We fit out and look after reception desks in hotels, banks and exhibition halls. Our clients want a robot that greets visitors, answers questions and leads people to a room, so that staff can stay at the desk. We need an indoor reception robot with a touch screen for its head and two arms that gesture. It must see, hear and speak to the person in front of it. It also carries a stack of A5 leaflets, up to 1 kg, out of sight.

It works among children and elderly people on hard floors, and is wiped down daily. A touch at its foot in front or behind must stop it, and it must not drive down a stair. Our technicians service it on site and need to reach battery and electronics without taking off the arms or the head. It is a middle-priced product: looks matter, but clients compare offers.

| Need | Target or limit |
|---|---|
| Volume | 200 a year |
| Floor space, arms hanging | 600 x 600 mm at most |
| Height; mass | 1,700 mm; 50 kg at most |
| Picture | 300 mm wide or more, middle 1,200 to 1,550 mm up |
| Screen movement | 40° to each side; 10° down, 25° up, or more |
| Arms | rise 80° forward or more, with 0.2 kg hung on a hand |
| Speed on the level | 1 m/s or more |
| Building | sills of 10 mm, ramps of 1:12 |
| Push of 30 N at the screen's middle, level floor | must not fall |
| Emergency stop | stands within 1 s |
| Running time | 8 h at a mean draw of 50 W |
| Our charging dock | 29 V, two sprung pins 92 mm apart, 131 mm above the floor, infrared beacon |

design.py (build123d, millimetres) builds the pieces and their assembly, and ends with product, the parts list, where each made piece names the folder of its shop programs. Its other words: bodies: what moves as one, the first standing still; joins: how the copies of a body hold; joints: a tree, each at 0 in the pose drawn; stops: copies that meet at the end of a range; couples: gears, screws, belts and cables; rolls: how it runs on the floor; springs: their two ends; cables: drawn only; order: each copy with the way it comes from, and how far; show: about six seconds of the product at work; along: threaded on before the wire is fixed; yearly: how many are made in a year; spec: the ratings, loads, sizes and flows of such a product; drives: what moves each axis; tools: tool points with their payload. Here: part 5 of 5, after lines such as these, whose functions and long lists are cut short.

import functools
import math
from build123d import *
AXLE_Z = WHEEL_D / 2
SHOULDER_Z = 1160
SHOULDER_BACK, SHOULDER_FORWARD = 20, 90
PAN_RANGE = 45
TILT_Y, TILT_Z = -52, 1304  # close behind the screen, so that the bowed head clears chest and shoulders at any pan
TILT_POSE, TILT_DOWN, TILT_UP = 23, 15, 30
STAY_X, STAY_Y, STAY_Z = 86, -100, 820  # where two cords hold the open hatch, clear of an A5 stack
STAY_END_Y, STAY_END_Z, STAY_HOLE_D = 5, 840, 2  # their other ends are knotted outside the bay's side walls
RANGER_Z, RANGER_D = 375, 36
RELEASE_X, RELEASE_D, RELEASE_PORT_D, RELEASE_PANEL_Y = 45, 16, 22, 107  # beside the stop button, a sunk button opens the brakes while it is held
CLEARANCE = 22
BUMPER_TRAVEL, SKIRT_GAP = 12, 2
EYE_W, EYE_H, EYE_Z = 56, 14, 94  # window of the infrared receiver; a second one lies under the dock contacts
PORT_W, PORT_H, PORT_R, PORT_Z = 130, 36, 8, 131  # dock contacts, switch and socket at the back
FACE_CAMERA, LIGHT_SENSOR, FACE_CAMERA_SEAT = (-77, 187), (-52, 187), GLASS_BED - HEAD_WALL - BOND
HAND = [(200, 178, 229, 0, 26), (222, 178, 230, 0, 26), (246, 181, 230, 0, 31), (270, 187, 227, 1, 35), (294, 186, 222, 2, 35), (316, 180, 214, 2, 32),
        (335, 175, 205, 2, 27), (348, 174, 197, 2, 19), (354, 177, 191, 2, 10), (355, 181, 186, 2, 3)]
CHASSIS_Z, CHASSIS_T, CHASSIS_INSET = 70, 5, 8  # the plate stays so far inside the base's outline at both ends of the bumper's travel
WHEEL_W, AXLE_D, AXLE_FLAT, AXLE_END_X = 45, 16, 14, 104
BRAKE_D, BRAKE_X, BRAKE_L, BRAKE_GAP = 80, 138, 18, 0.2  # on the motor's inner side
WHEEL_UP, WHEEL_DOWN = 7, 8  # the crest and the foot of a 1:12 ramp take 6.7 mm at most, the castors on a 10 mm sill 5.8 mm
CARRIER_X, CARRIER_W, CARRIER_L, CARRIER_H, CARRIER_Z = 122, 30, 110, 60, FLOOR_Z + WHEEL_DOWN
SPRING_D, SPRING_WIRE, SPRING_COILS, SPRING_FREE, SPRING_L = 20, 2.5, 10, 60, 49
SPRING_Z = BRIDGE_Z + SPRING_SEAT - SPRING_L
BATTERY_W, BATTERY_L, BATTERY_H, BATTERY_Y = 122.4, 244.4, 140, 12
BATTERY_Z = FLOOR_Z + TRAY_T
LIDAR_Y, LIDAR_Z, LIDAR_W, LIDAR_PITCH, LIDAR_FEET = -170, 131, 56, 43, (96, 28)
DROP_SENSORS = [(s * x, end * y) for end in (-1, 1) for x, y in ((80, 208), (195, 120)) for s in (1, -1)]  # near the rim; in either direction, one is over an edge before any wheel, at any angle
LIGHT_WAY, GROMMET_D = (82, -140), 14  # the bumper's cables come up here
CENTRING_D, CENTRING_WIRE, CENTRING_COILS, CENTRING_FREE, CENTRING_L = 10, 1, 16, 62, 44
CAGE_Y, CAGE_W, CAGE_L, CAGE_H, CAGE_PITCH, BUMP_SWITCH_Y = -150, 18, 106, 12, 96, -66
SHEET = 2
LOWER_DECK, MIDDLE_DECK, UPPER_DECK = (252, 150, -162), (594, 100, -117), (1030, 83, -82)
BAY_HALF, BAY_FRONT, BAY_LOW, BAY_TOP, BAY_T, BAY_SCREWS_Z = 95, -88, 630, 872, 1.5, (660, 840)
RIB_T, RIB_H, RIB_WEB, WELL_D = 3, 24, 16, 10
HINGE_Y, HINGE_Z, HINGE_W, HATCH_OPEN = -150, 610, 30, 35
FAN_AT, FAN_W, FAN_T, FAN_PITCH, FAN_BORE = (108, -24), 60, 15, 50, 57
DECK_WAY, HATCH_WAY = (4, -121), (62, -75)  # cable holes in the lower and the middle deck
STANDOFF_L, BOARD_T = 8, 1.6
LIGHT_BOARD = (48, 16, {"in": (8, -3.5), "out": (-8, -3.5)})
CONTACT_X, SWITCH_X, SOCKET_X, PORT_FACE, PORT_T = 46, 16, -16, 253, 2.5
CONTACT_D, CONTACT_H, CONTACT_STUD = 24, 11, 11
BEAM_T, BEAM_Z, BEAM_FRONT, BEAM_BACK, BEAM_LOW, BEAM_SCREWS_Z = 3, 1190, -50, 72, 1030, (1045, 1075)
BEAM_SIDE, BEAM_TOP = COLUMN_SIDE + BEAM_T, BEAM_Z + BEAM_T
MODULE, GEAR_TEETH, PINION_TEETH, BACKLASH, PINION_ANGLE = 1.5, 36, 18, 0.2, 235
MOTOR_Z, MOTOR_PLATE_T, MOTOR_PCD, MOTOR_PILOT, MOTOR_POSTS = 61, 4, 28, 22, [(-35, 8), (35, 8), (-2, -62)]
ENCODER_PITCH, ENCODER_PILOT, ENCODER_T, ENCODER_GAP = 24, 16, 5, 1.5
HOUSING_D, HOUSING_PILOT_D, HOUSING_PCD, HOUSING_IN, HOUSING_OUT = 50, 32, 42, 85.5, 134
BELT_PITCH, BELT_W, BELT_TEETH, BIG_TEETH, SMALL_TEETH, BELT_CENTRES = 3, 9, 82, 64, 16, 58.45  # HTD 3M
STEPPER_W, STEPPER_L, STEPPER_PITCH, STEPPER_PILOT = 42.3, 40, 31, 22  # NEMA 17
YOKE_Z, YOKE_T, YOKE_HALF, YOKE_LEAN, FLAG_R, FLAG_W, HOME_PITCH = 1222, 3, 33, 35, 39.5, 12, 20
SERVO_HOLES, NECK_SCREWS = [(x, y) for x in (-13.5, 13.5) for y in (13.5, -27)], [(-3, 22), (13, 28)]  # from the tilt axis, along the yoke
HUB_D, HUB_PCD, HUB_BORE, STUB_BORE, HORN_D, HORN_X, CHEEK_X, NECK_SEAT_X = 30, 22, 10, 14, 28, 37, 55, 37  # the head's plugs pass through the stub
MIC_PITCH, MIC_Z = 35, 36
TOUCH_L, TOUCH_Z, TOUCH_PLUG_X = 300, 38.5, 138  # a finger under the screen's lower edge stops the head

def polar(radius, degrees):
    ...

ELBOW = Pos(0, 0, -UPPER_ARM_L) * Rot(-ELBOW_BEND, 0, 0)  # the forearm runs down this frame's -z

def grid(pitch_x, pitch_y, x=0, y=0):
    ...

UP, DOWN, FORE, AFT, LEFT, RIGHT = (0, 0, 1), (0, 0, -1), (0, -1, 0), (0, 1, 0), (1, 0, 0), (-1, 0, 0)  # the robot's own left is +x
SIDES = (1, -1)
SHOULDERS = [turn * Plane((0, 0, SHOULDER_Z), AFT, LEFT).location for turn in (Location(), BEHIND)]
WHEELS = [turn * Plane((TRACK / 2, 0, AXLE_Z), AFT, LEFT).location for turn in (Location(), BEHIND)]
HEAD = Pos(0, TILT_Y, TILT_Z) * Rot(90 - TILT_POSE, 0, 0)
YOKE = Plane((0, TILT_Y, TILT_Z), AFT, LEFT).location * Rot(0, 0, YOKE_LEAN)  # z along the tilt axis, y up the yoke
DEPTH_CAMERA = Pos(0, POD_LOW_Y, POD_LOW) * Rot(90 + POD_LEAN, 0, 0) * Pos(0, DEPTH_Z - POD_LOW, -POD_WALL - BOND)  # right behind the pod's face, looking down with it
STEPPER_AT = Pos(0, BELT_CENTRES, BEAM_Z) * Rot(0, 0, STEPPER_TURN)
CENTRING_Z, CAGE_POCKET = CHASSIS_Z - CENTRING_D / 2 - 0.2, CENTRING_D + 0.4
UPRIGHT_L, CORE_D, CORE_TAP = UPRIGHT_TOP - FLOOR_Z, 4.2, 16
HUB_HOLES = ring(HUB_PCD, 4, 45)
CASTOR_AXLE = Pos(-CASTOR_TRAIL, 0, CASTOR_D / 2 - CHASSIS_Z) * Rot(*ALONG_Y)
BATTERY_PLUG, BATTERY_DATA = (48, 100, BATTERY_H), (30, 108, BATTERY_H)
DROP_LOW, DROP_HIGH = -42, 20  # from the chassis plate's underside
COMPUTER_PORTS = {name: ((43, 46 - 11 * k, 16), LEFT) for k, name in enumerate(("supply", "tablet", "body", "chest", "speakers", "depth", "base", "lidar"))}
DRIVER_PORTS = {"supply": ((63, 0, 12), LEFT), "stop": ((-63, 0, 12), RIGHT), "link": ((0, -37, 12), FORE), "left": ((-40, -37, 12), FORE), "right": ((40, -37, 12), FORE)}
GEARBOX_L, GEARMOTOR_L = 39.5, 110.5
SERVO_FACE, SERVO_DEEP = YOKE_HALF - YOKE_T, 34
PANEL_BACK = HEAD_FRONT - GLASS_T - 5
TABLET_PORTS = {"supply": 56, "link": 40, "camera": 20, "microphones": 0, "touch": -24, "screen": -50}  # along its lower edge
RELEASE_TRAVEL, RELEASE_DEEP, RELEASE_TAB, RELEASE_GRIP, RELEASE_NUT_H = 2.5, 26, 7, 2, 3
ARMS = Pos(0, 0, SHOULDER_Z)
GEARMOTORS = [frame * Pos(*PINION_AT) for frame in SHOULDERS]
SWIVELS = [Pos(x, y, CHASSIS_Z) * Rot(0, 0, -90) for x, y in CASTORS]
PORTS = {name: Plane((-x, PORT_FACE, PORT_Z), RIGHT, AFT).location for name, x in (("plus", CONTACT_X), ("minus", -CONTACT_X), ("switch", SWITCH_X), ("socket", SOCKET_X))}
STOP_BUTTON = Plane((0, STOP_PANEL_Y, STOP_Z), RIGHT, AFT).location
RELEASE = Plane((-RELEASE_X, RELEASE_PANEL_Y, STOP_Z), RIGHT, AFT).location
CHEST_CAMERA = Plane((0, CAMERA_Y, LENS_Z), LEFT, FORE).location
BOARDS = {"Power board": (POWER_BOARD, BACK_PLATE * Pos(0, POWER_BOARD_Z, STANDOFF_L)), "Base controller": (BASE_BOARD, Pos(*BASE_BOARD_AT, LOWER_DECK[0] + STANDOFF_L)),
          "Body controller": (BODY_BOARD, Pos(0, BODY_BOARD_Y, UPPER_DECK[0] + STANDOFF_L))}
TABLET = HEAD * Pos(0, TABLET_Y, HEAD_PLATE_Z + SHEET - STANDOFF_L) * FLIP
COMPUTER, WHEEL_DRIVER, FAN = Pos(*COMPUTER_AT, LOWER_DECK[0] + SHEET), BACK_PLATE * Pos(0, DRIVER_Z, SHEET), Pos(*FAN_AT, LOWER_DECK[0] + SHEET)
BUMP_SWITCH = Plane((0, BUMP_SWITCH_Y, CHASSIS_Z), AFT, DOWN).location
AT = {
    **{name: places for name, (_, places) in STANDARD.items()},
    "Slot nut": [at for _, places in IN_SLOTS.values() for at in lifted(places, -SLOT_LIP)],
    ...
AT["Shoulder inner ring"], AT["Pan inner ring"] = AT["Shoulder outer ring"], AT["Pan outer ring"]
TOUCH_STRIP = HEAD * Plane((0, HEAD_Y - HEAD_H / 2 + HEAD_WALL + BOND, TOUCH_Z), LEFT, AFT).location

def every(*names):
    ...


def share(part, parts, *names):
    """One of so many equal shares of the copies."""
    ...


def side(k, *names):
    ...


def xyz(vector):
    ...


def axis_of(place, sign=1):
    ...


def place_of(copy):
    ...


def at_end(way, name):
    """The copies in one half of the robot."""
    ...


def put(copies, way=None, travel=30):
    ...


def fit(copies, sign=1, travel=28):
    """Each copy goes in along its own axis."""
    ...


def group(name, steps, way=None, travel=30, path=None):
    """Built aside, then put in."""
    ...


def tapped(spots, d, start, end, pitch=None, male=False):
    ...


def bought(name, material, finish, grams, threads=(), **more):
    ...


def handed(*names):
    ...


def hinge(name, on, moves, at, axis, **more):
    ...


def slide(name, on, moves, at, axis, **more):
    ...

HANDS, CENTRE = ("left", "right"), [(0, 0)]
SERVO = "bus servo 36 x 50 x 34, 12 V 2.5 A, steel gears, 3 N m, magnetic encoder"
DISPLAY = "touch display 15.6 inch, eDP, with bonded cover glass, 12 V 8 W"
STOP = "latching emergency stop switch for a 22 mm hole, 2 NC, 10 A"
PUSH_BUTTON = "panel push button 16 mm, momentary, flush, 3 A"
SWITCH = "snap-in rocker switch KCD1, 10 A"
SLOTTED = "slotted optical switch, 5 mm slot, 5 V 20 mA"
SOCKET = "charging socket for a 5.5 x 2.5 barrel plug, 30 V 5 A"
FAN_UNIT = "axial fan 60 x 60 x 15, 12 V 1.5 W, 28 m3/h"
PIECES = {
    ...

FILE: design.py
    "Servo case": bought(SERVO, "aluminium and steel", "black paint", 150, tapped(SERVO_HOLES, 3, SERVO_FACE, SERVO_FACE - 6)),
    "Servo horn": bought(SERVO, "aluminium", "aluminium", 10, tapped(HUB_HOLES, 3, HORN_X, HORN_X - 6)),
    "Battery": bought("LiFePO4 battery pack 25.6 V 20 Ah, 20 A, 30 A peak, with protection, thermistor and RS485 charge gauge", "cells in an ABS case", "black plastic", 5400),
    "Computer": bought("fanless navigation computer with speaker output, 12 V 15 W", "aluminium", "black paint", 520),
    "Wheel driver": bought("dual hub motor servo driver, 24 V, 2 x 15 A, 30 A peak, RS485, with stop input", "aluminium", "black paint", 390),
    "Tablet board": bought("Android main board with amplifier and radio, 12 V 8 W", "FR4", "green", 95),
    "Display glass": bought(DISPLAY, "glass", "#050506 plastic", 135), "Display panel": bought(DISPLAY, "glass and steel", "#1b2233 plastic", 690),
    "Display tape": bought("double-sided acrylic foam tape, 6 wide and 0.8 thick, from the roll", "foam", "black rubber", 3.4),
    "Fan frame": bought(FAN_UNIT, "pbt, glass-filled", "black plastic", 24.4), "Fan rotor": bought(FAN_UNIT, "pbt, glass-filled", "dark grey plastic", 16.8),
    "Lidar": bought("time-of-flight lidar 360 degrees, 5 V 2 W, USB", "PC", "black plastic", 130, tapped(grid(LIDAR_PITCH, LIDAR_PITCH), 3, 0, 6)),
    "Drop sensor": bought("diffuse photoelectric sensor M12 x 1, 12 V 20 mA", "brass", "nickel", 28, tapped(CENTRE, 12, DROP_LOW, DROP_HIGH - 4, 1, True)),
    "Dock eye": bought("infrared docking receiver module, 5 V 5 mA", "FR4", "black plastic", 4),
    "Ranger": bought("ultrasonic ranger 30 mm, 5 V 15 mA", "ABS", "black plastic", 18),
    "Depth camera": bought("depth camera 64 x 20 x 18, USB, 5 V 2 W", "aluminium", "black plastic", 36),
    "Chest camera": bought("wide-angle camera module 34 x 34, USB, 5 V 1 W", "FR4 and glass", "black plastic", 12),
    "Face camera": bought("camera module with light sensor, USB, 5 V 1 W", "FR4 and glass", "#26282c plastic", 7),
    "Microphone strip": bought("linear array of six microphones, USB, 5 V 0.5 W", "FR4", "green", 6),
    "Presence sensor": bought("time-of-flight distance module 24 x 12, 5 V 20 mA", "FR4", "black plastic", 2),
    "Speaker": bought("flat loudspeaker 50 mm, 8 ohm, 2 W", "steel and ferrite", "black plastic", 13),
    "Shoulder encoder": bought("magnetic absolute encoder module, 14 bit, 5 V 15 mA", "FR4 in PA6", "black plastic", 3),
    "Home switch": bought(SLOTTED, "PC", "black plastic", 1.5), "Bump switch": bought(SLOTTED, "PC", "black plastic", 1.5),
    "Touch strip": bought("capacitive touch strip 300 x 8, 5 V 5 mA", "FR4", "green", 4),
    "Stop body": bought(STOP, "pa6", "yellow plastic", 14, tapped(CENTRE, 22, -13, -0.5, 1.5, True)), "Stop head": bought(STOP, "pa6", "red plastic", 14),
    "Stop nut": bought(STOP, "pa6", "grey plastic", 4, tapped(CENTRE, 22, -RIB_T - 6, -RIB_T, 1.5)), "Stop contacts": bought(STOP, "pa6", "grey plastic", 28),
    "Release body": bought(PUSH_BUTTON, "stainless steel 304", "stainless steel", 13.7, tapped(CENTRE, RELEASE_D, 0, -15, 1, True)),
    "Release button": bought(PUSH_BUTTON, "stainless steel 304", "stainless steel", 2.3), "Release nut": bought(PUSH_BUTTON, "nickel brass", "nickel", 2.4, tapped(CENTRE, RELEASE_D, -RELEASE_GRIP, -RELEASE_GRIP - RELEASE_NUT_H, 1)),
    "Switch housing": bought(SWITCH, "pa66", "black plastic", 3), "Switch rocker": bought(SWITCH, "pa66", "black plastic", 1),
    "Charge socket": bought(SOCKET, "pa6, glass-filled", "black plastic", 2.6, tapped(CENTRE, 12, -14, 0, 1, True)),
    "Charge nut": bought(SOCKET, "brass, nickel-plated", "nickel", 2.1, tapped(CENTRE, 12, -PORT_T - 4.3, -PORT_T, 1))}

TABLET_POSTS, TABLET_SCREWS = (share(3, 4, name) for name in ("Board standoff", "Board screw"))
BODIES = {"frame": []}
JOINTS, JOINS, DRIVES, COUPLES, SPRINGS, STOPS = [], [], [], [], [], []
for k, (s, hand) in enumerate(zip(SIDES, HANDS)):
    BODIES[f"{hand} carrier"] = side(k, "Wheel carrier", "Ball bush", "Axle cap", "Axle screw", "Hub stator", "Hub brake")
    BODIES[f"{hand} wheel"] = side(k, "Hub rotor", "Tyre")
    BODIES[f"{hand} arm"] = [*side(k, "Shoulder shaft", "Shoulder inner ring", "Shoulder key", "Clutch hub", "Shoulder gear", "Friction washer", "Keyed washer", "Disc spring", "Clutch nut",
                                   "Shoulder stop pin", "Magnet holder", "Encoder magnet", "Spine", "Spine screw", "Arm screw", "Wrist screw"),
                             *every(*(f"{name} {hand}" for name in ("Upper arm", "Forearm", "Shoulder cap", "Forearm panel", "Cuff", "Hand")))]
    BODIES[f"{hand} pinion"] = side(k, "Gearmotor shaft", "Pinion", "Pinion screw")
    JOINTS += [slide(f"{hand} suspension", "frame", f"{hand} carrier", (s * CARRIER_X, 0, CARRIER_Z + CARRIER_H / 2), UP, range=[-WHEEL_DOWN, WHEEL_UP]),
               hinge(f"{hand} wheel", f"{hand} carrier", f"{hand} wheel", WHEELS[k].position, LEFT),
               hinge(f"{hand} shoulder", "frame", f"{hand} arm", (s * HOUSING_OUT, 0, SHOULDER_Z), RIGHT, range=[-SHOULDER_BACK, SHOULDER_FORWARD]),
               hinge(f"{hand} pinion", "frame", f"{hand} pinion", (GEARMOTORS[k] * Pos(0, 0, MOTOR_Z)).position, RIGHT)]
    DRIVES += [{"joint": f"{hand} wheel", "by": side(k, "Hub stator", "Hub rotor"), "rated": 5, "peak": 12, "speed": 810, "brake": True},
               {"joint": f"{hand} shoulder", "by": side(k, "Gearmotor", "Gearmotor shaft"), "rated": 5.5, "peak": 6, "speed": 60}]
    COUPLES.append({"follows": f"{hand} pinion", "drive": f"{hand} shoulder", "ratio": -GEAR_TEETH / PINION_TEETH, "between": side(k, "Pinion", "Shoulder gear")})
    SPRINGS.append({"copy": f"Wheel spring-{k + 1}", "from": [f"{hand} carrier", [s * CARRIER_X, 0, SPRING_Z]], "to": ["frame", [s * CARRIER_X, 0, SPRING_Z + SPRING_L]]})
    STOPS += [{"joint": f"{hand} suspension", "at": WHEEL_UP, "between": side(k, "Wheel carrier", "Spring bridge")},
              {"joint": f"{hand} suspension", "at": -WHEEL_DOWN, "between": [*side(k, "Wheel carrier"), "Chassis plate-1"]}]
    JOINS += [*([copy, f"Wheel carrier-{k + 1}", "glue"] for copy in side(k, "Ball bush")), *([copy, f"Shoulder housing-{k + 1}", "press"] for copy in side(k, "Shoulder outer ring")),
              *([copy, f"Shoulder shaft-{k + 1}", "glue"] for copy in side(k, "Shoulder inner ring", "Magnet holder")), *([copy, f"Motor plate-{k + 1}", "press"] for copy in side(k, "Motor dowel")),
              [*side(k, "Shoulder stop pin", "Shoulder shaft"), "press"], [*side(k, "Encoder magnet", "Magnet holder"), "glue"], *([copy, f"Upright-{k + 1}", "press"] for copy in side(k, "Peg")),
              *([f"Brace insert-{2 * j + k + 1}", f"{brace_name} {hand}-1", "press"] for j, brace_name in enumerate(("Lower brace", "Upper brace"))),
              [f"Shoulder cap {hand}-1", f"Upper arm {hand}-1", "snap"], [f"Forearm panel {hand}-1", f"Forearm {hand}-1", "glue"], [f"Cuff {hand}-1", f"Forearm {hand}-1", "glue"]]
for k, swivel in enumerate(SWIVELS):
    BODIES[f"fork {k + 1}"], BODIES[f"castor {k + 1}"] = [f"Castor fork-{k + 1}"], [f"Castor wheel-{k + 1}"]
    JOINTS += [hinge(f"swivel {k + 1}", "frame", f"fork {k + 1}", swivel.position, UP), hinge(f"castor {k + 1}", f"fork {k + 1}", f"castor {k + 1}", (swivel * CASTOR_AXLE).position, LEFT)]

BODIES.update({
    "neck": every("Pan shaft", "Pan inner ring", "Pan circlip", "Pan pulley", "Pan pulley screw", *handed("Yoke"), "Yoke screw", "Servo case", "Servo screw", "Tilt outer ring", "Neck", "Neck screw"),
    "pan motor": every("Stepper shaft", "Motor pulley", "Motor pulley screw"),
    "head": [*every("Servo horn", "Tilt hub", "Tilt stub", "Tilt inner ring", "Cable bush", "Horn screw", "Stub screw", "Cheek", "Cheek screw", "Cheek nut", "Head plate", "Bezel screw", "Bezel insert", "Head bezel",
                    "Display tape", "Display glass", "Display panel", "Face camera", "Microphone strip", "Touch strip", "Tilt pad", "Tablet board", "Head shell", "Head screw"), *TABLET_POSTS, *TABLET_SCREWS],
    "hatch": every("Hatch", "Hatch hinge", "Hatch window", "Presence sensor", "Speaker", "Hatch magnet", "Stay screw"),
    "bumper": every("Bumper", "Bumper fork", "Rim lap", "Light lens", "Light board", "Light screw", "Cover post", "Bumper screw", "Cover screw", "Base cover front", "Base cover rear", "Base window", "Dock eye",
                    "Port panel", "Dock contact", "Contact nut", "Switch housing", "Charge socket", "Charge nut"),
    "fan": every("Fan rotor"), "stop button": every("Stop head"), "release": every("Release button"), "rocker": every("Switch rocker")})
JOINTS += [hinge("pan", "frame", "neck", (0, 0, BEAM_Z), UP, range=[-PAN_RANGE, PAN_RANGE]),
           hinge("pan motor", "frame", "pan motor", (0, BELT_CENTRES, BEAM_Z), UP),
           hinge("tilt", "neck", "head", (0, TILT_Y, TILT_Z), RIGHT, range=[-TILT_DOWN - TILT_POSE, TILT_UP - TILT_POSE]),
           hinge("hatch", "frame", "hatch", (0, HINGE_Y, HINGE_Z), LEFT, range=[0, HATCH_OPEN], holds_by="hand"),  # two magnets keep it shut, and open it hangs in its cords
           slide("bumper", "frame", "bumper", (0, 0, CLEARANCE), AFT, range=[-BUMPER_TRAVEL, BUMPER_TRAVEL]),
           hinge("fan", "frame", "fan", FAN.position, UP),
           hinge("main switch", "bumper", "rocker", (PORTS["switch"] * Pos(0, 0, 1)).position, DOWN, range=[0, 20], holds_by=every("Switch rocker", "Switch housing")),
           slide("stop button", "frame", "stop button", STOP_BUTTON.position, FORE, range=[0, 5], holds_by=every("Stop head", "Stop body")),
           slide("brake release", "frame", "release", RELEASE.position, FORE, range=[0, RELEASE_TRAVEL])]
DRIVES += [{"joint": "pan", "by": every("Stepper", "Stepper shaft"), "rated": 1.2, "peak": 1.6, "speed": 60}, {"joint": "tilt", "by": every("Servo case", "Servo horn"), "rated": 3, "peak": 4.5, "speed": 45}]
COUPLES.append({"follows": "pan motor", "drive": "pan", "between": every("Motor pulley", "Pan pulley"), "belt": "Belt-1"})
STOPS += [{"joint": "hatch", "at": HATCH_OPEN, "between": every("Hatch hinge", "Belly rib")}, *({"joint": "bumper", "at": s * BUMPER_TRAVEL, "between": ["Bumper-1", "Skid-1"]} for s in SIDES)]
SPRINGS.append({"copy": "Bumper spring-1", "from": ["frame", [0, CAGE_Y + CENTRING_L / 2, CENTRING_Z]], "to": ["bumper", [0, CAGE_Y - CENTRING_L / 2, CENTRING_Z]], "window": True})
GLUED = {"Torso front": ["Belly rib", "Chest rib", "Hatch catch", "Collar inset", "Lens ring", "Sensor pod", *handed("Torso lap")], "Skirt front": ["Skirt rib", "V trim", *handed("Lower brace", "Upper brace")],
         "Torso rear": ["Hip rib", "Stop rib"], "Skirt rear": ["Hem rib", "Seat rib"], "Base cover rear": ["Port panel"], "Bumper": ["Light lens", "Bumper fork", "Rim lap"],
         "Sensor pod": ["Depth camera"], "Hatch": ["Hatch hinge", "Hatch window", "Speaker", "Hatch magnet"], "Hatch catch": ["Catch magnet"], "Belly rib": ["Hinge pin"],
         "Head bezel": ["Display tape", "Face camera", "Microphone strip", "Touch strip"], "Display tape": ["Display glass"],
         "Head plate": ["Tilt pad"], "Pan shaft": ["Pan inner ring"], "Tilt stub": ["Tilt inner ring"]}
PRESSED = {"Power": ("Board plate", share(0, 4, "Board standoff") + every("Driver nut")), "Base": ("Lower deck", share(1, 4, "Board standoff") + every("Computer nut", "Fan nut")), "Body": ("Upper deck", share(2, 4, "Board standoff")),
           "Head": ("Head plate", TABLET_POSTS + every("Cheek nut")), "Bezel": ("Head bezel", every("Bezel insert")),
           "Pan": ("Pan housing", every("Pan outer ring")), "Tilt": ("Yoke right", every("Tilt outer ring")), "Stub": ("Tilt stub", every("Cable bush")),
           "Skirt": ("Skirt rib", share(0, 3, "Rib insert")), "Belly": ("Belly rib", share(1, 3, "Rib insert")), "Chest": ("Chest rib", share(2, 3, "Rib insert"))}
JOINS += [*([copy, f"{host}-1", "glue"] for host, names in GLUED.items() for copy in every(*names)), *([copy, f"{host}-1", "press"] for host, copies in PRESSED.values() for copy in copies),
          *([*side(k, *pair), "glue"] for pair in (("Presence sensor", "Hatch window"), ("Battery pad", "Battery clamp"), ("Dock eye", "Base window"), ("Ranger", "Ranger bezel")) for k in (0, 1)),
          *([*side(k, name), f"{host} {end}-1", "glue"] for name, host in (("Base window", "Base cover"), ("Ranger bezel", "Skirt")) for k, end in enumerate(("front", "rear"))), ["Switch housing-1", "Port panel-1", "snap"],
          ["Grommet-1", "Chassis plate-1", "snap"], ["Deck grommet-1", "Lower deck-1", "snap"], *([copy, "Middle deck-1", "snap"] for copy in every("Hatch grommet"))]


def upright_steps(k):
    """Its ball holds each nut where it is set; a peg then stops it from ever sliding down."""
    return group(f"{HANDS[k]} upright", [put(side(k, "Upright")), put(at_end((SIDES[k], 0, 0), "Slot nut"), UP, UPRIGHT_L), *fit(side(k, "Peg"))], UP)


def wheel_steps(k):
    """The shafts' screws are tightened last, with the carrier on its lower stop and set square by a gauge."""
    drive = [put(side(k, "Wheel carrier")), *fit(side(k, "Ball bush"), 1, 60), put(side(k, "Hub stator", "Hub brake", "Hub rotor", "Tyre"), DOWN), put(side(k, "Axle cap"), DOWN), *fit(side(k, "Axle screw"))]
    return [put(side(k, "Guide shaft"), UP), *fit(side(k, "Guide screw")), *group(f"{HANDS[k]} drive", drive, UP, 160),
            put(side(k, "Wheel spring"), UP, 50), put(side(k, "Spring bridge"), UP, 40), *fit(side(k, "Bridge screw"))]


def bearing(name, number, way):
    return put([f"{name} inner ring-{number}", f"{name} outer ring-{number}"], way, 15)


def shaft_steps(k):
    out, inward = axis_of(SHOULDERS[k]), axis_of(SHOULDERS[k], -1)
    return [*group(f"{HANDS[k]} housing", [put(side(k, "Shoulder housing")), bearing("Shoulder", 2 * k + 1, inward), bearing("Shoulder", 2 * k + 2, out)], out, 10), *fit(side(k, "Housing screw")),
            *group(f"{HANDS[k]} shaft", [put(side(k, "Shoulder shaft")), *fit(side(k, "Shoulder stop pin"), 1, 20), put(side(k, "Magnet holder"), inward, 8), put(side(k, "Encoder magnet"), inward, 5)], out, 80),
            {"put": side(k, "Shoulder key"), "path": [xyz(Vector(axis_of(AT["Shoulder key"][k])) * 3), xyz(Vector(inward) * 40)]},
            *(put(copies, inward, 34) for copies in (side(k, "Clutch hub"), [f"Friction washer-{2 * k + 2}"], side(k, "Shoulder gear"), [f"Friction washer-{2 * k + 1}"],
                                                     side(k, "Keyed washer"), side(k, "Disc spring"), side(k, "Clutch nut")))]


def motor_steps(k):
    out, inward = axis_of(SHOULDERS[k]), Vector(axis_of(SHOULDERS[k], -1))
    steps = [put(side(k, "Motor plate")), *fit(side(k, "Motor dowel"), 1, 8), put(side(k, "Gearmotor", "Gearmotor shaft"), inward), *fit(side(k, "Gearmotor screw")), put(side(k, "Pinion"), out), *fit(side(k, "Pinion screw"), 1, 8),
             put(side(k, "Shoulder encoder"), inward), *fit(side(k, "Encoder screw")), *fit(side(k, "Motor post"))]
    away = (GEARMOTORS[k].position - SHOULDERS[k].position).normalized()
    return [*group(f"{HANDS[k]} motor", steps, path=[inward * 4.6, away * 3, (0, 0, -150)]), *fit(side(k, "Post screw"))]


def arm_steps(k):
    hand, out, along = HANDS[k], (SIDES[k], 0, 0), axis_of(ELBOW, -1)
    upper, fore = (share(2 * k + j, 4, "Arm screw") for j in (0, 1))
    limb_steps = [put(side(k, "Spine")), put(f"Upper arm {hand}", UP, 200), *fit(upper, 1, 40), put(f"Forearm {hand}", along, 200), *fit(fore, 1, 40), put(f"Forearm panel {hand}", out),
                  *group(f"{hand} hand", [put(f"Cuff {hand}"), put(f"Hand {hand}", along), *fit(side(k, "Wrist screw"))], along)]
    return [*group(f"{hand} limb", limb_steps, out, 60), *fit(side(k, "Spine screw"), 1, 45), put(f"Shoulder cap {hand}", out, 70)]


def window_steps(k, way):
    return [put(side(k, "Base window"), way), put(side(k, "Dock eye"), way)]


def ranger_steps(k, way):
    return [put(side(k, "Ranger bezel"), way), put(side(k, "Ranger"), way)]


def clamp_steps(k, way):
    return [*group(f"battery clamp {k + 1}", [put(side(k, "Battery clamp")), put(side(k, "Battery pad"), DOWN, 10)], UP, 12), *fit(at_end(way, "Clamp screw"))]


SCREEN_SIDE, HEAD_REAR = axis_of(HEAD), Vector(axis_of(HEAD, -1))
# The rear shells and the battery go on last, so that they come off first. Steel screws and the clutch nuts get thread-locker, which no join names
ORDER = [
    put("Chassis plate"), put("Grommet", UP), *(put(share(k, 4, "Castor plate", "Castor fork", "Castor wheel"), DOWN) for k in range(4)), *fit("Castor screw", 1, 75), *fit("Castor nut"),
    *upright_steps(0), *upright_steps(1), *fit("Upright screw"),
    put("Gusset left", LEFT), put("Gusset right", RIGHT), *fit("Gusset screw"), *fit("Foot screw"),
    *wheel_steps(0), *wheel_steps(1), put("Skid post", DOWN), *fit("Skid post screw"),
    put("Battery tray", UP), *clamp_steps(0, FORE), put("Drop sensor", UP, 60), *fit("Sensor nut", 1, 45),
    *group("lidar", [put("Lidar bracket"), put("Lidar", UP), *fit("Lidar screw")], UP), *fit("Bracket screw"), put("Deck post", UP), *fit("End post screw"),
    *group("spring cage", [put("Spring cage"), put("Bumper spring", UP, 15)], DOWN), *fit("Cage screw"), put("Bump switch", DOWN), *fit("Bump switch screw"),
    *group("bumper", [put("Bumper"), *fit("Light lens", -1), *fit("Light board", -1), *fit("Light screw"), put("Bumper fork", UP),
                      *(put([copy], place_of(copy).position.normalized(), 20) for copy in every("Rim lap")), put("Cover post", UP), *fit("Bumper screw")], DOWN, 180),
    put("Skid", DOWN), put("Skid sleeve", DOWN), *fit("Skid screw"),
    *group("lower deck", [put("Lower deck"), *fit(share(1, 4, "Board standoff"), -1), *fit(every("Computer nut", "Fan nut")), put("Deck grommet", UP)], FORE),
    *group("middle deck", [put("Middle deck"), put("Hatch grommet", UP)], FORE),
    *group("upper deck", [put("Upper deck"), *fit(share(2, 4, "Board standoff"), -1)], FORE), *fit("Deck screw"), *fit("Deck post screw"), put("Bay hood", FORE), *fit("Hood screw"),
    *group("board plate", [put("Board plate"), *fit(share(0, 4, "Board standoff"), -1), *fit("Driver nut")], AFT), *fit("Plate screw"),
    put("Computer", UP), *fit("Computer screw"), put(every("Fan frame", "Fan rotor"), UP), *fit("Fan screw"), put("Wheel driver", AFT), *fit("Driver screw"),
    put("Power board", AFT), put(every("Base controller", "Body controller"), UP), *fit([copy for k in range(3) for copy in share(k, 4, "Board screw")]),
    *group("shoulders", [
        put("Shoulder beam"), *shaft_steps(0), *shaft_steps(1),
        *group("pan housing", [put("Pan housing"), bearing("Pan", 1, DOWN), bearing("Pan", 2, UP)], DOWN), *fit("Pan housing screw"),
        put("Stop post", UP), *fit("Stop post screw", 1, 14), put("Home switch", UP), *fit("Home screw"),
        *group("pan shaft", [put("Pan shaft"), put("Pan pulley", DOWN, 65), *fit("Pan pulley screw", 1, 10)], UP, 50), put("Pan circlip", DOWN, 8),
        put(every("Stepper", "Stepper shaft"), DOWN), *group("belt", [put("Motor pulley"), {"put": every("Belt"), "path": [[0, 50, 0], [0, 0, 25]]}], UP, 35),
        *fit("Motor pulley screw", 1, 8), *fit("Stepper screw"),  # the stepper is drawn back in its slots until the belt is tight
        *motor_steps(0), *motor_steps(1)], UP, 80), *fit("Beam screw"),
    put(every(*handed("Yoke")), UP), *fit("Yoke screw", 1, 12), put(every("Tilt inner ring", "Tilt outer ring"), RIGHT, 10),
    {"put": every("Servo case", "Servo horn"), "path": [[-12, 0, 0], [0, 0, 80]]}, *fit("Servo screw"),
    {"put": every("Neck"), "path": [[0, -5.5, 0], xyz(YOKE.y_axis.direction * 150)]}, *fit("Neck screw"), put("Tilt hub", LEFT), put("Tilt stub", RIGHT),
    *group("front torso", [
        put("Torso front"), put(every("Chest rib", *handed("Torso lap")), AFT, 60),
        *group("hatch", [put("Hatch"), put("Hatch hinge", AFT), put("Hatch window", FORE), put("Presence sensor", AFT), put("Speaker", AFT), put("Hatch magnet", AFT), *fit("Stay screw"),
                         put("Belly rib", DOWN, 40), put("Hinge pin", LEFT, 60)], AFT, 80),
        *fit(share(1, 3, "Rib insert") + share(2, 3, "Rib insert")), *group("catch", [put("Hatch catch"), put("Catch magnet", FORE)], AFT),
        put("Collar inset", AFT, 60), put("Lens ring", AFT), put("Chest camera", AFT), *fit("Camera screw"), put("Sensor pod", FORE), put("Depth camera", axis_of(DEPTH_CAMERA, -1))], FORE, 200),
    *fit(share(1, 3, "Rib screw") + share(2, 3, "Rib screw")),
    *group("front cover", [put("Base cover front"), *window_steps(0, AFT)], FORE, 260), *fit(at_end(FORE, "Cover screw")),
    *group("front skirt", [put("Skirt front"), put(every("Skirt rib", *handed("Lower brace", "Upper brace")), AFT, 60), *fit(share(0, 3, "Rib insert") + every("Brace insert")),
                           *ranger_steps(0, AFT), put("V trim", FORE, 200)], FORE, 250),
    *fit(share(0, 3, "Rib screw") + every("Brace screw")), put("Shoulder disc left", LEFT, 65), put("Shoulder disc right", RIGHT, 65), *fit("Disc screw"), *arm_steps(0), *arm_steps(1),
    *group("screen", [
        put("Head bezel"), *fit("Bezel insert"), put("Display tape", SCREEN_SIDE), put(every("Display glass", "Display panel"), SCREEN_SIDE),
        put("Face camera", HEAD_REAR), put(every("Microphone strip", "Touch strip"), HEAD_REAR),
        *group("head plate", [put("Head plate"), *fit(TABLET_POSTS, -1), *fit("Cheek nut"), put(every("Cheek", "Tilt pad"), HEAD_REAR), *fit("Cheek screw"), put("Tablet board", HEAD_REAR), *fit(TABLET_SCREWS)], HEAD_REAR),
        *fit("Bezel screw")], SCREEN_SIDE, 90), *fit("Horn screw"), *fit("Stub screw"), put("Cable bush", RIGHT, 15),
    put("Head shell", AFT, 160), *fit("Head screw"),
    {"put": every("Battery"), "path": [[0, 25, 0], [0, 0, 20], [0, 280, 0]]}, *clamp_steps(1, AFT),
    *group("rear cover", [put("Base cover rear"), *window_steps(1, FORE), put("Port panel", FORE), put("Dock contact", AFT), put("Contact nut", FORE),
                          put(every("Switch housing", "Switch rocker"), AFT), put("Charge socket", AFT), put("Charge nut", FORE)], AFT, 260), *fit(at_end(AFT, "Cover screw")),
    *group("rear torso", [put("Torso rear"), put(every("Hip rib", "Stop rib"), FORE, 60), put(every("Stop body", "Stop head"), AFT), put("Stop nut", FORE), put("Stop contacts", FORE),
                          put(every("Release body", "Release button"), AFT, 40), put("Release nut", FORE, 35)], AFT, 200),
    *group("rear skirt", [put("Skirt rear"), put(every("Hem rib", "Seat rib"), FORE, 60), *ranger_steps(1, FORE)], AFT, 250), *fit("Back screw", 1, 170)]


def cable(d, colour, *way):
    """Straight runs with a bend at each corner; a body's name stands before the points that it carries."""
    body, points = "frame", []
    for item in way:
        if isinstance(item, str):
            body = item
        else:
            points.append((body, Vector(item)))
    runs = [b - a for (_, a), (_, b) in zip(points, points[1:])]
    through = [(*points[0], runs[0])]
    for (body, corner), before, after in zip(points[1:], runs, runs[1:]):
        cut = 3.3 * d * math.tan(math.radians(before.get_angle(after)) / 2)
        through += [(body, corner - before.normalized() * cut, before), (body, corner + after.normalized() * cut, after)]
    through.append((*points[-1], runs[-1]))
    return {"d": d, "finish": f"{colour} rubber", "through": [[body, xyz(point), xyz(run.normalized())] for body, point, run in through]}


def twin(*way):
    """A red and a black core side by side."""
    return [cable(1.4, colour, *(item if isinstance(item, str) else Vector(item) + Vector(s, s, s) * 0.6 for item in way)) for s, colour in zip(SIDES, ("red", "black"))]


def lead(place, at, way, out):
    """The mouth of a socket, and the point so far in front of it."""
    return [(place * Pos(Vector(at) + Vector(way) * far)).position for far in (0, out)]


def on_board(name, plug, out):
    board, place = BOARDS[name]
    return lead(place, (*board[2][plug], BOARD_T + 1), UP, out)


def power(plug, out=36):
    return on_board("Power board", plug, out)


def base(plug, z):
    return on_board("Base controller", plug, z - LOWER_DECK[0] - STANDOFF_L - BOARD_T - 1)


def upper(plug, z):
    return on_board("Body controller", plug, z - UPPER_DECK[0] - STANDOFF_L - BOARD_T - 1)


def computer(port, z):
    at, way = COMPUTER_PORTS[port]
    mouth, corner = lead(COMPUTER, Vector(at) + Vector(way) * 2, way, 19)
    return [mouth, corner, (corner.X, corner.Y, z)]


def driver(port, out):
    at, way = DRIVER_PORTS[port]
    return lead(WHEEL_DRIVER, Vector(at) + Vector(way) * 2, way, out)


def tablet(port, out):
    return lead(TABLET, (TABLET_PORTS[port], -36, BOARD_T + 2), UP, out)


def light(k, plug):
    mouth, corner = lead(AT["Light board"][k], (*LIGHT_BOARD[2][plug], -1), DOWN, 11)
    return [mouth, corner, (corner.X, corner.Y, 57)]


def along_ring(s):
    """From a side light to the middle one, outside the ways of drop sensor and skid."""
    return [(s * x, y, 57) for x, y in ((94, -249), (82, -255), (36, -263))]


def riser(dx, dy, low, high):
    """Through the lower deck, downward."""
    return [(DECK_WAY[0] + dx, DECK_WAY[1] + dy, z) for z in (high, low)]


def duct(x, y, *heights):
    return [(x, y, z) for z in heights]


def in_head(*points):
    return [(HEAD * Pos(point)).position for point in points]


def through_neck(x, y, port, out):
    """From under the motors up the pan shaft and through the tilt stub, to the main board; its 10.4 x 4.4 plug passes the bush beside the other lead."""
    return [(x, 0, 1092), "neck", (x, 0, YOKE_Z + 20), (YOKE * Pos(y, -36, -13)).position, (YOKE * Pos(y, 0, -13)).position,
            "head", *in_head((-76, 0, -y), (-76, 54, out - 20)), *tablet(port, 44 - out)[::-1]]


def from_hatch(s, start, dx):
    """Down the hatch's back, in a loop past its hinge, and through the middle deck."""
    x = s * HATCH_WAY[0] + dx
    return ["hatch", *start, (x, -118, 668), (x, -118, 644), "frame", (x, HATCH_WAY[1], 650), (x, HATCH_WAY[1], 420)]


def to_drop_sensor(k):
    """The front inner pair is reached past the lidar, the others over the battery."""
    x, y = DROP_SENSORS[k]
    s, pair, high = math.copysign(1, x), k // 2, 298 + 5 * k
    ways = ([*riser(4.5 * s, -3.5, 112, high), (s * 90, -134, 112), (s * 90, -190, 112), (x, y, 112)],
            [(DECK_WAY[0] + 6 * s, -155, high), *riser(6 * s, -8, 227, high), *duct(s * 84, -92, 227, 122), (x, y, 122)],
            [*riser(6.5 * s, 6.5, 232, high), (s * 90, -100, 232), *duct(s * 90, 130, 232, 112), (s * 90, 190, 112), (x, y, 112)],
            [(DECK_WAY[0] + 2 * s, -155, high), *riser(2 * s, -9, 222, high), (s * 94, -104, 222), *duct(s * 94, 115, 222, 122), (x, y, 122)])
    return [*base(f"drop {k + 1}", high), *ways[pair], (x, y, CHASSIS_Z + DROP_HIGH)]


def to_hub_motor(s, hand):
    """The last run before the axle lies level, and bends as the carrier moves."""
    return [*driver(hand, 98), (s * 40, 14, 235), (s * 74, -60, 235), (s * 74, -60, AXLE_Z + 6), f"{hand} carrier", (s * 74, 0, AXLE_Z + 3), (s * AXLE_END_X, 0, AXLE_Z)]


def to_brake(s, hand):
    x, (y, z), (mouth, corner) = s * (BRAKE_X + 4), polar(BRAKE_D / 2, 150), power(f"{hand} brake", 22 - 2 * s)
    return [mouth, corner, *duct(2 * s - 92, corner.Y, corner.Z, 300), *duct(s * 90, corner.Y, 276, 243), (s * 90, 10, 243), *duct(s * 84, -70, 243, AXLE_Z + z),
            f"{hand} carrier", (x, -70, AXLE_Z + z), (x, y, AXLE_Z + z)]


def port(name, x, deep):
    """It hangs free under its last tie, and sways with the bumper."""
    mouth = (PORTS[name] * Pos(x, 0, -deep)).position
    return ["bumper", mouth, (mouth.X, 156, PORT_Z), "frame", (mouth.X, 146, 260), (mouth.X, 150, 400)]


# Rails                       source                                   current
#   25.6 V battery            pack (20 A, 30 A peak), 25 A fuse        17 A with all drives at their rating, 28 A for seconds with all at their peak
#   29 V socket, 29 V dock    a 7.5 A fuse and diodes each             5 A; neither feeds the other, and the power board senses both
#   25.6 V logic              battery, 5 A fuse, main switch           2 A, 3 A peak
#   25.6 V drives             battery, precharge, 30 A relay           15 A, 25 A peak
#   25.6 V body               drives, second relay, 7.5 A fuse         3 A, 7 A peak
#   25.6 V brakes             body, a MOSFET and a diode; or the release button, from before the main switch; 2 A fuse    1 A to open, then half the voltage
#   12 V computer, 12 V head  two step-down converters on logic        3 A each
#   12 V servo                step-down converter on the body rail     3 A
#   5 V                       a regulator on each of the three boards  0.5 A
# Loads                       driver or input                          cable
#   hub motors                wheel driver, on the drive rail          one each, with phases, Hall sensors and encoder, out of the axle
#                             8 A a phase at 5 N m, 19 A at 12 N m; the driver is set to draw 9 A at most from the rail for each
#   wheel brakes, 0.5 A       brake rail of the power board            two cores each; the release button has two cores too
#   shoulder motors, 2 A      a DRV8871 each, on the body controller   one each, with the motor's encoder
#   pan stepper, 1.2 A        A4988 on the body controller             four cores
#   tilt servo, 2.5 A         serial bus of the body controller        three cores, up the pan shaft
#   shoulder encoders, home switch       inputs of the body controller, one cable each
#   drop sensors, bump switch, dock eyes, rangers, presence sensors    inputs of the base controller, one cable each
#   fan, lights               a MOSFET each on the base controller     two cores; the lights are chained
#   pack's gauge, power board, wheel driver    RS485 bus of the base controller, one cable each
#   lidar, depth and chest camera, speakers, both controllers, main board   ports of the computer, one cable each
#   display, face camera, microphones, touch strip    ports of the main board, one cable each
#   stop button, 2 contacts              both relay coils, and the wheel driver's stop input, one cable each
# On a stop the second relay cuts arms, neck and the brakes' coils at once. The robot stands within 1 s; a capacitor holds the wheel driver's relay for 1.3 s or more.
# The brakes also close when the main switch or the pack cuts out, and whenever the robot has stood for a second. Their 3 N m a wheel is twice what a 1:12 ramp asks.
# The wheel driver keeps all castors down: 1 m/s2 on the level with the arms hanging, 0.3 m/s2 with an arm raised or on a ramp, where it keeps to 0.5 m/s.
# At a signal from bumper or drop sensor it stops at 1.5 m/s2. When the brakes close at full speed the robot nods onto the carriers' lower stops, and settles back.
# The power board closes the relays again only after a reset on the screen, and not while the socket has a charger or the drive rail stays live through a welded contact.
# The depth camera sees the floor from 0.6 m ahead, and watches for stairs and low obstacles at speed. Where it hasn't seen the floor, and in reverse,
# the robot keeps to 0.3 m/s, from which the drop sensors stop it in 40 mm; until the castors have swung round after a change of direction, to 0.1 m/s.
# Within 0.3 m of anything that lidar or rangers see it keeps to 0.15 m/s, from which it stops in the 10.5 mm that the bumper has left after tripping.
# Head and arms have no brake: without power they may sink slowly against their gearing to their stops. The robot can be pushed while the release button is held.
# The cables are tied to the uprights and decks every 100 mm and before each plug; the ties are not drawn
CABLES = [
    cable(7, "red", *lead(Pos(0, BATTERY_Y, BATTERY_Z + 2), BATTERY_PLUG, UP, 0)[:1], *power("battery", BATTERY_Y + BATTERY_PLUG[1] - 75.6)[::-1]),
    cable(3, "grey", *lead(Pos(0, BATTERY_Y, BATTERY_Z + 2), BATTERY_DATA, UP, 270), *power("pack", 44)[::-1]),
    cable(3, "grey", *power("link", 20), (40, 96, 576), *duct(40, 10, 576, 400), *base("power", 350)[::-1]),
    cable(7, "red", *power("drives"), (-105, 111.6, 440), *driver("supply", 40)[::-1]),
    cable(4, "red", *port("switch", 3.5, 17), *power("switch", 60)[::-1]),
    cable(4, "red", *port("socket", 0, 16), *power("charge", 30)[::-1]),
    cable(3, "red", *port("plus", 0, CONTACT_STUD), *power("dock", 42)[::-1]),
    cable(3, "black", *port("minus", 0, CONTACT_STUD), *power("dock", 52)[::-1]),
    cable(4, "yellow", *lead(STOP_BUTTON, (5, -19, -39), FORE, 40), *duct(50, 56, 960, 660), (50, 106, 570), *power("stop", 30)[::-1]),
    cable(4, "yellow", *lead(STOP_BUTTON, (-5, -19, -39), FORE, 40), *duct(58, 56, 960, 660), (58, 106, 570), (105, 106, 520), *driver("stop", 40)[::-1]),
    cable(5, "red", *power("body", 45), (20, 120, 560), *duct(46, 42, 670, 1085), *upper("supply", 1085)[::-1]),
    cable(4, "red", *power("head", 30), (-5, 106, 570), *duct(-5, 45, 660, 1092), *through_neck(-5, 2.2, "supply", 22)),
    cable(4, "red", *power("computer", 30), (-30, 106, 576), *duct(-30, 10, 576, 340), *computer("supply", 320)[::-1]),
    cable(4, "red", *power("base", 30), (-52, 106, 576), *duct(-52, 10, 576, 400), *base("supply", 340)[::-1]),
    *(cable(6, "black", *to_hub_motor(s, hand)) for s, hand in zip(SIDES, HANDS)),
    *(cable(3, "black", *to_brake(s, hand)) for s, hand in zip(SIDES, HANDS)),
    *(cable(1.6, colour, *lead(RELEASE, (tab, 0, -RELEASE_DEEP - RELEASE_TAB), DOWN, 18), (-45 - tab, 56, 660), (-58 - tab, 100, 580), *(spot + Vector(pin, 0, 0) for spot in power("release", 26)[::-1]))
      for colour, tab, pin in (("red", 0, 1.25), ("black", 4, -1.25))),
    cable(4, "blue", *computer("tablet", 332), *duct(4, 36, 350, 1062), (0, 36, 1092), *through_neck(0, -2.2, "link", 12)),
    cable(4, "blue", *computer("body", 344), *duct(24, 45, 362, 1085), *upper("link", 1085)[::-1]),
    cable(4, "blue", *computer("chest", 356), *duct(-14, 36, 374, 1095), (-14, -78, 1095), *lead(CHEST_CAMERA, (0, -10, -BOARD_T - 2), DOWN, 22)[::-1]),
    cable(4, "blue", *computer("depth", 440), *lead(DEPTH_CAMERA, (0, -20, -20), DOWN, 30)[::-1]),
    cable(4, "blue", *computer("base", 302), *base("link", 302)[::-1]),

    cable(4, "blue", *computer("lidar", 304), *riser(-9, 0, LIDAR_Z + 12, 304), (0, LIDAR_Y + LIDAR_W / 2 + 2, LIDAR_Z + 12)),
    cable(3, "grey", *base("driver", 330), *riser(0, 9, 236, 330), *driver("link", 97)[::-1]),
    cable(2.5, "black", *base("fan", 290), (FAN_AT[0] + 14, FAN_AT[1] - FAN_W / 2 + 1.5, 290), (FAN_AT[0] + 14, FAN_AT[1] - FAN_W / 2 + 1.5, LOWER_DECK[0] + SHEET + FAN_T)),
    *twin(*base("lights", 336), *riser(9.5, 0, 121, 336), *duct(LIGHT_WAY[0] + 1, LIGHT_WAY[1] - 1.5, 121, 52),
          "bumper", (28, LIGHT_WAY[1] - 1.5, 52), (28, -168, 52), (90, -168, 57), *light(0, "in")[::-1]),
    *twin("bumper", *light(0, "out"), *along_ring(1), *light(1, "in")[::-1]),
    *twin("bumper", *light(1, "out"), *along_ring(-1)[::-1], *light(2, "in")[::-1]),
    cable(2.5, "grey", *base("bump", 342), *riser(3, 2, 116, 342), *duct(LIGHT_WAY[0] - 1, LIGHT_WAY[1] + 1.7, 116, 61), *lead(BUMP_SWITCH, (0, 5.5, 9), AFT, 20)[::-1]),
    *(cable(3, "grey", *to_drop_sensor(k)) for k in range(len(DROP_SENSORS))),
    cable(2.5, "grey", *base("dock eye 1", 290), *riser(0, -2, 85, 290), (DECK_WAY[0], -165, 85), "bumper", (DECK_WAY[0], -165, 122), (0, -205, 122), *lead(AT["Dock eye"][0], (0, 0, 11), UP, 51)[::-1]),
    cable(2.5, "grey", *base("dock eye 2", 284), *riser(-3, 2, 225, 284), (-32, -90, 225), (-32, 146, 225), "bumper", (-32, 160, EYE_Z), *lead(AT["Dock eye"][1], (0, 0, 11), UP, 30)[::-1]),
    cable(3, "grey", *base("ranger", RANGER_Z), *lead(AT["Ranger"][0], (0, 0, -14), DOWN, 26)[::-1]),
    cable(3, "grey", *base("rear ranger", RANGER_Z), (117, 120, RANGER_Z), *lead(AT["Ranger"][1], (0, 0, -14), DOWN, 40)[::-1]),
    *(cable(2.5, "grey", *from_hatch(s, lead(AT["Presence sensor"][k], (0, 0, 8), UP, 12), 3 * s), *base(f"{HANDS[k]} presence", 350)[::-1]) for k, s in enumerate(SIDES)),
    *(cable(2.5, "black", *from_hatch(s, lead(AT["Speaker"][k], (0, 0, -5.5), DOWN, 12), -3 * s), *computer("speakers", 380 + 8 * k)[::-1]) for k, s in enumerate(SIDES)),
    cable(3, "black", *upper("pan", 1085), (-42, BELT_CENTRES, 1085), *lead(STEPPER_AT, (-STEPPER_W / 2 - 2, 0, 8 - STEPPER_L), RIGHT, 19)[::-1]),
    cable(3, "black", *upper("tilt", 1075), (5, 0, 1100), "neck", (5, 0, YOKE_Z + 22), *lead(YOKE, (0, -34, SERVO_FACE - SERVO_DEEP + 8), FORE, 12)[::-1]),
    cable(3, "black", *upper("left motor", 1075)[:1], *lead(AT["Gearmotor"][0], (0, -7, -GEARMOTOR_L - 2), DOWN, 11.5)[::-1]),
    cable(3, "black", *upper("right motor", 1074), (63, 20, 1074), *lead(AT["Gearmotor"][1], (0, -7, -GEARMOTOR_L - 2), DOWN, 11.5)[::-1]),
    *(cable(3, "grey", *upper(f"{hand} encoder", SHOULDER_Z), *lead(AT["Shoulder encoder"][k], (0, 0, -ENCODER_T - 2), DOWN, 13)[::-1]) for k, hand in enumerate(HANDS)),
    cable(2.5, "grey", *upper("home", BEAM_TOP + 2), (0, -FLAG_R - 5.5, BEAM_TOP + 2)),
    *(cable(1.5, "white", "hatch", (s * STAY_X, STAY_Y + 2.4, STAY_Z), (s * STAY_X, -84, STAY_Z), (s * STAY_X, -84, 763), "frame", *duct(s * STAY_X, STAY_END_Y, 763, STAY_END_Z),
            (s * BAY_HALF, STAY_END_Y, STAY_END_Z)) for s in SIDES),
    cable(1.5, "black", "head", *tablet("screen", 12), *in_head((100, 88, 12.4), (100, 88, PANEL_BACK))),
    cable(2.5, "black", "head", *tablet("touch", 18), *in_head((TOUCH_PLUG_X, 20, 6.4), (TOUCH_PLUG_X, -20, TOUCH_Z)), (TOUCH_STRIP * Pos(TOUCH_PLUG_X, 0, 3.8)).position),
    cable(2.5, "black", "head", *tablet("camera", 13), *in_head((-48, 184, 11.4), (-48, 184, FACE_CAMERA_SEAT - 2.2))),
    cable(2.5, "black", "head", *tablet("microphones", 13), *in_head((0, 182, 11.4), (-42, 188, 20), (-42, 188, MIC_Z), (-42, 199, MIC_Z)))]
FINGERTIPS = [xyz((ARMS * ELBOW * Pos(s * 184, 0, -HAND[-1][0])).position) for s in SIDES]

product = {
    "name": "Reception robot",
    "yearly": 200,
    "pieces": PIECES,
    "bodies": BODIES,
    "joins": JOINS,
    "joints": JOINTS,
    "stops": STOPS,
    "couples": COUPLES,
    "springs": SPRINGS,
    "drives": DRIVES,
    "tools": [{"on": f"Hand {hand}-1", "at": tip, "payload_kg": 0.2} for hand, tip in zip(HANDS, FINGERTIPS)],  # the hands only gesture
    "rolls": {"along": xyz(FORE), "wheels": [*([f"{hand} wheel", f"Tyre-{k + 1}"] for k, hand in enumerate(HANDS)), *([f"castor {k}", f"Castor wheel-{k}"] for k in range(1, 5))]},
    "cables": CABLES,
    "order": ORDER,
    "show": [
        {"move": {"roll": 400}, "seconds": 1.5},
        {"move": {"tilt": -30, "right shoulder": 85}, "seconds": 1.5},
        {"move": {"tilt": -5, "right shoulder": 55}, "seconds": 0.6},
        {"move": {"right shoulder": 0, "left shoulder": 60, "pan": 40}, "seconds": 1.2},
        {"move": {"left shoulder": 0, "pan": 0, "tilt": 0, "roll": 700}, "seconds": 1.2}],
    "spec": {"grams": 44000, "size": [550, 550, 1510], "volts": 25.6, "watts": 50, "run_hours": 8}}
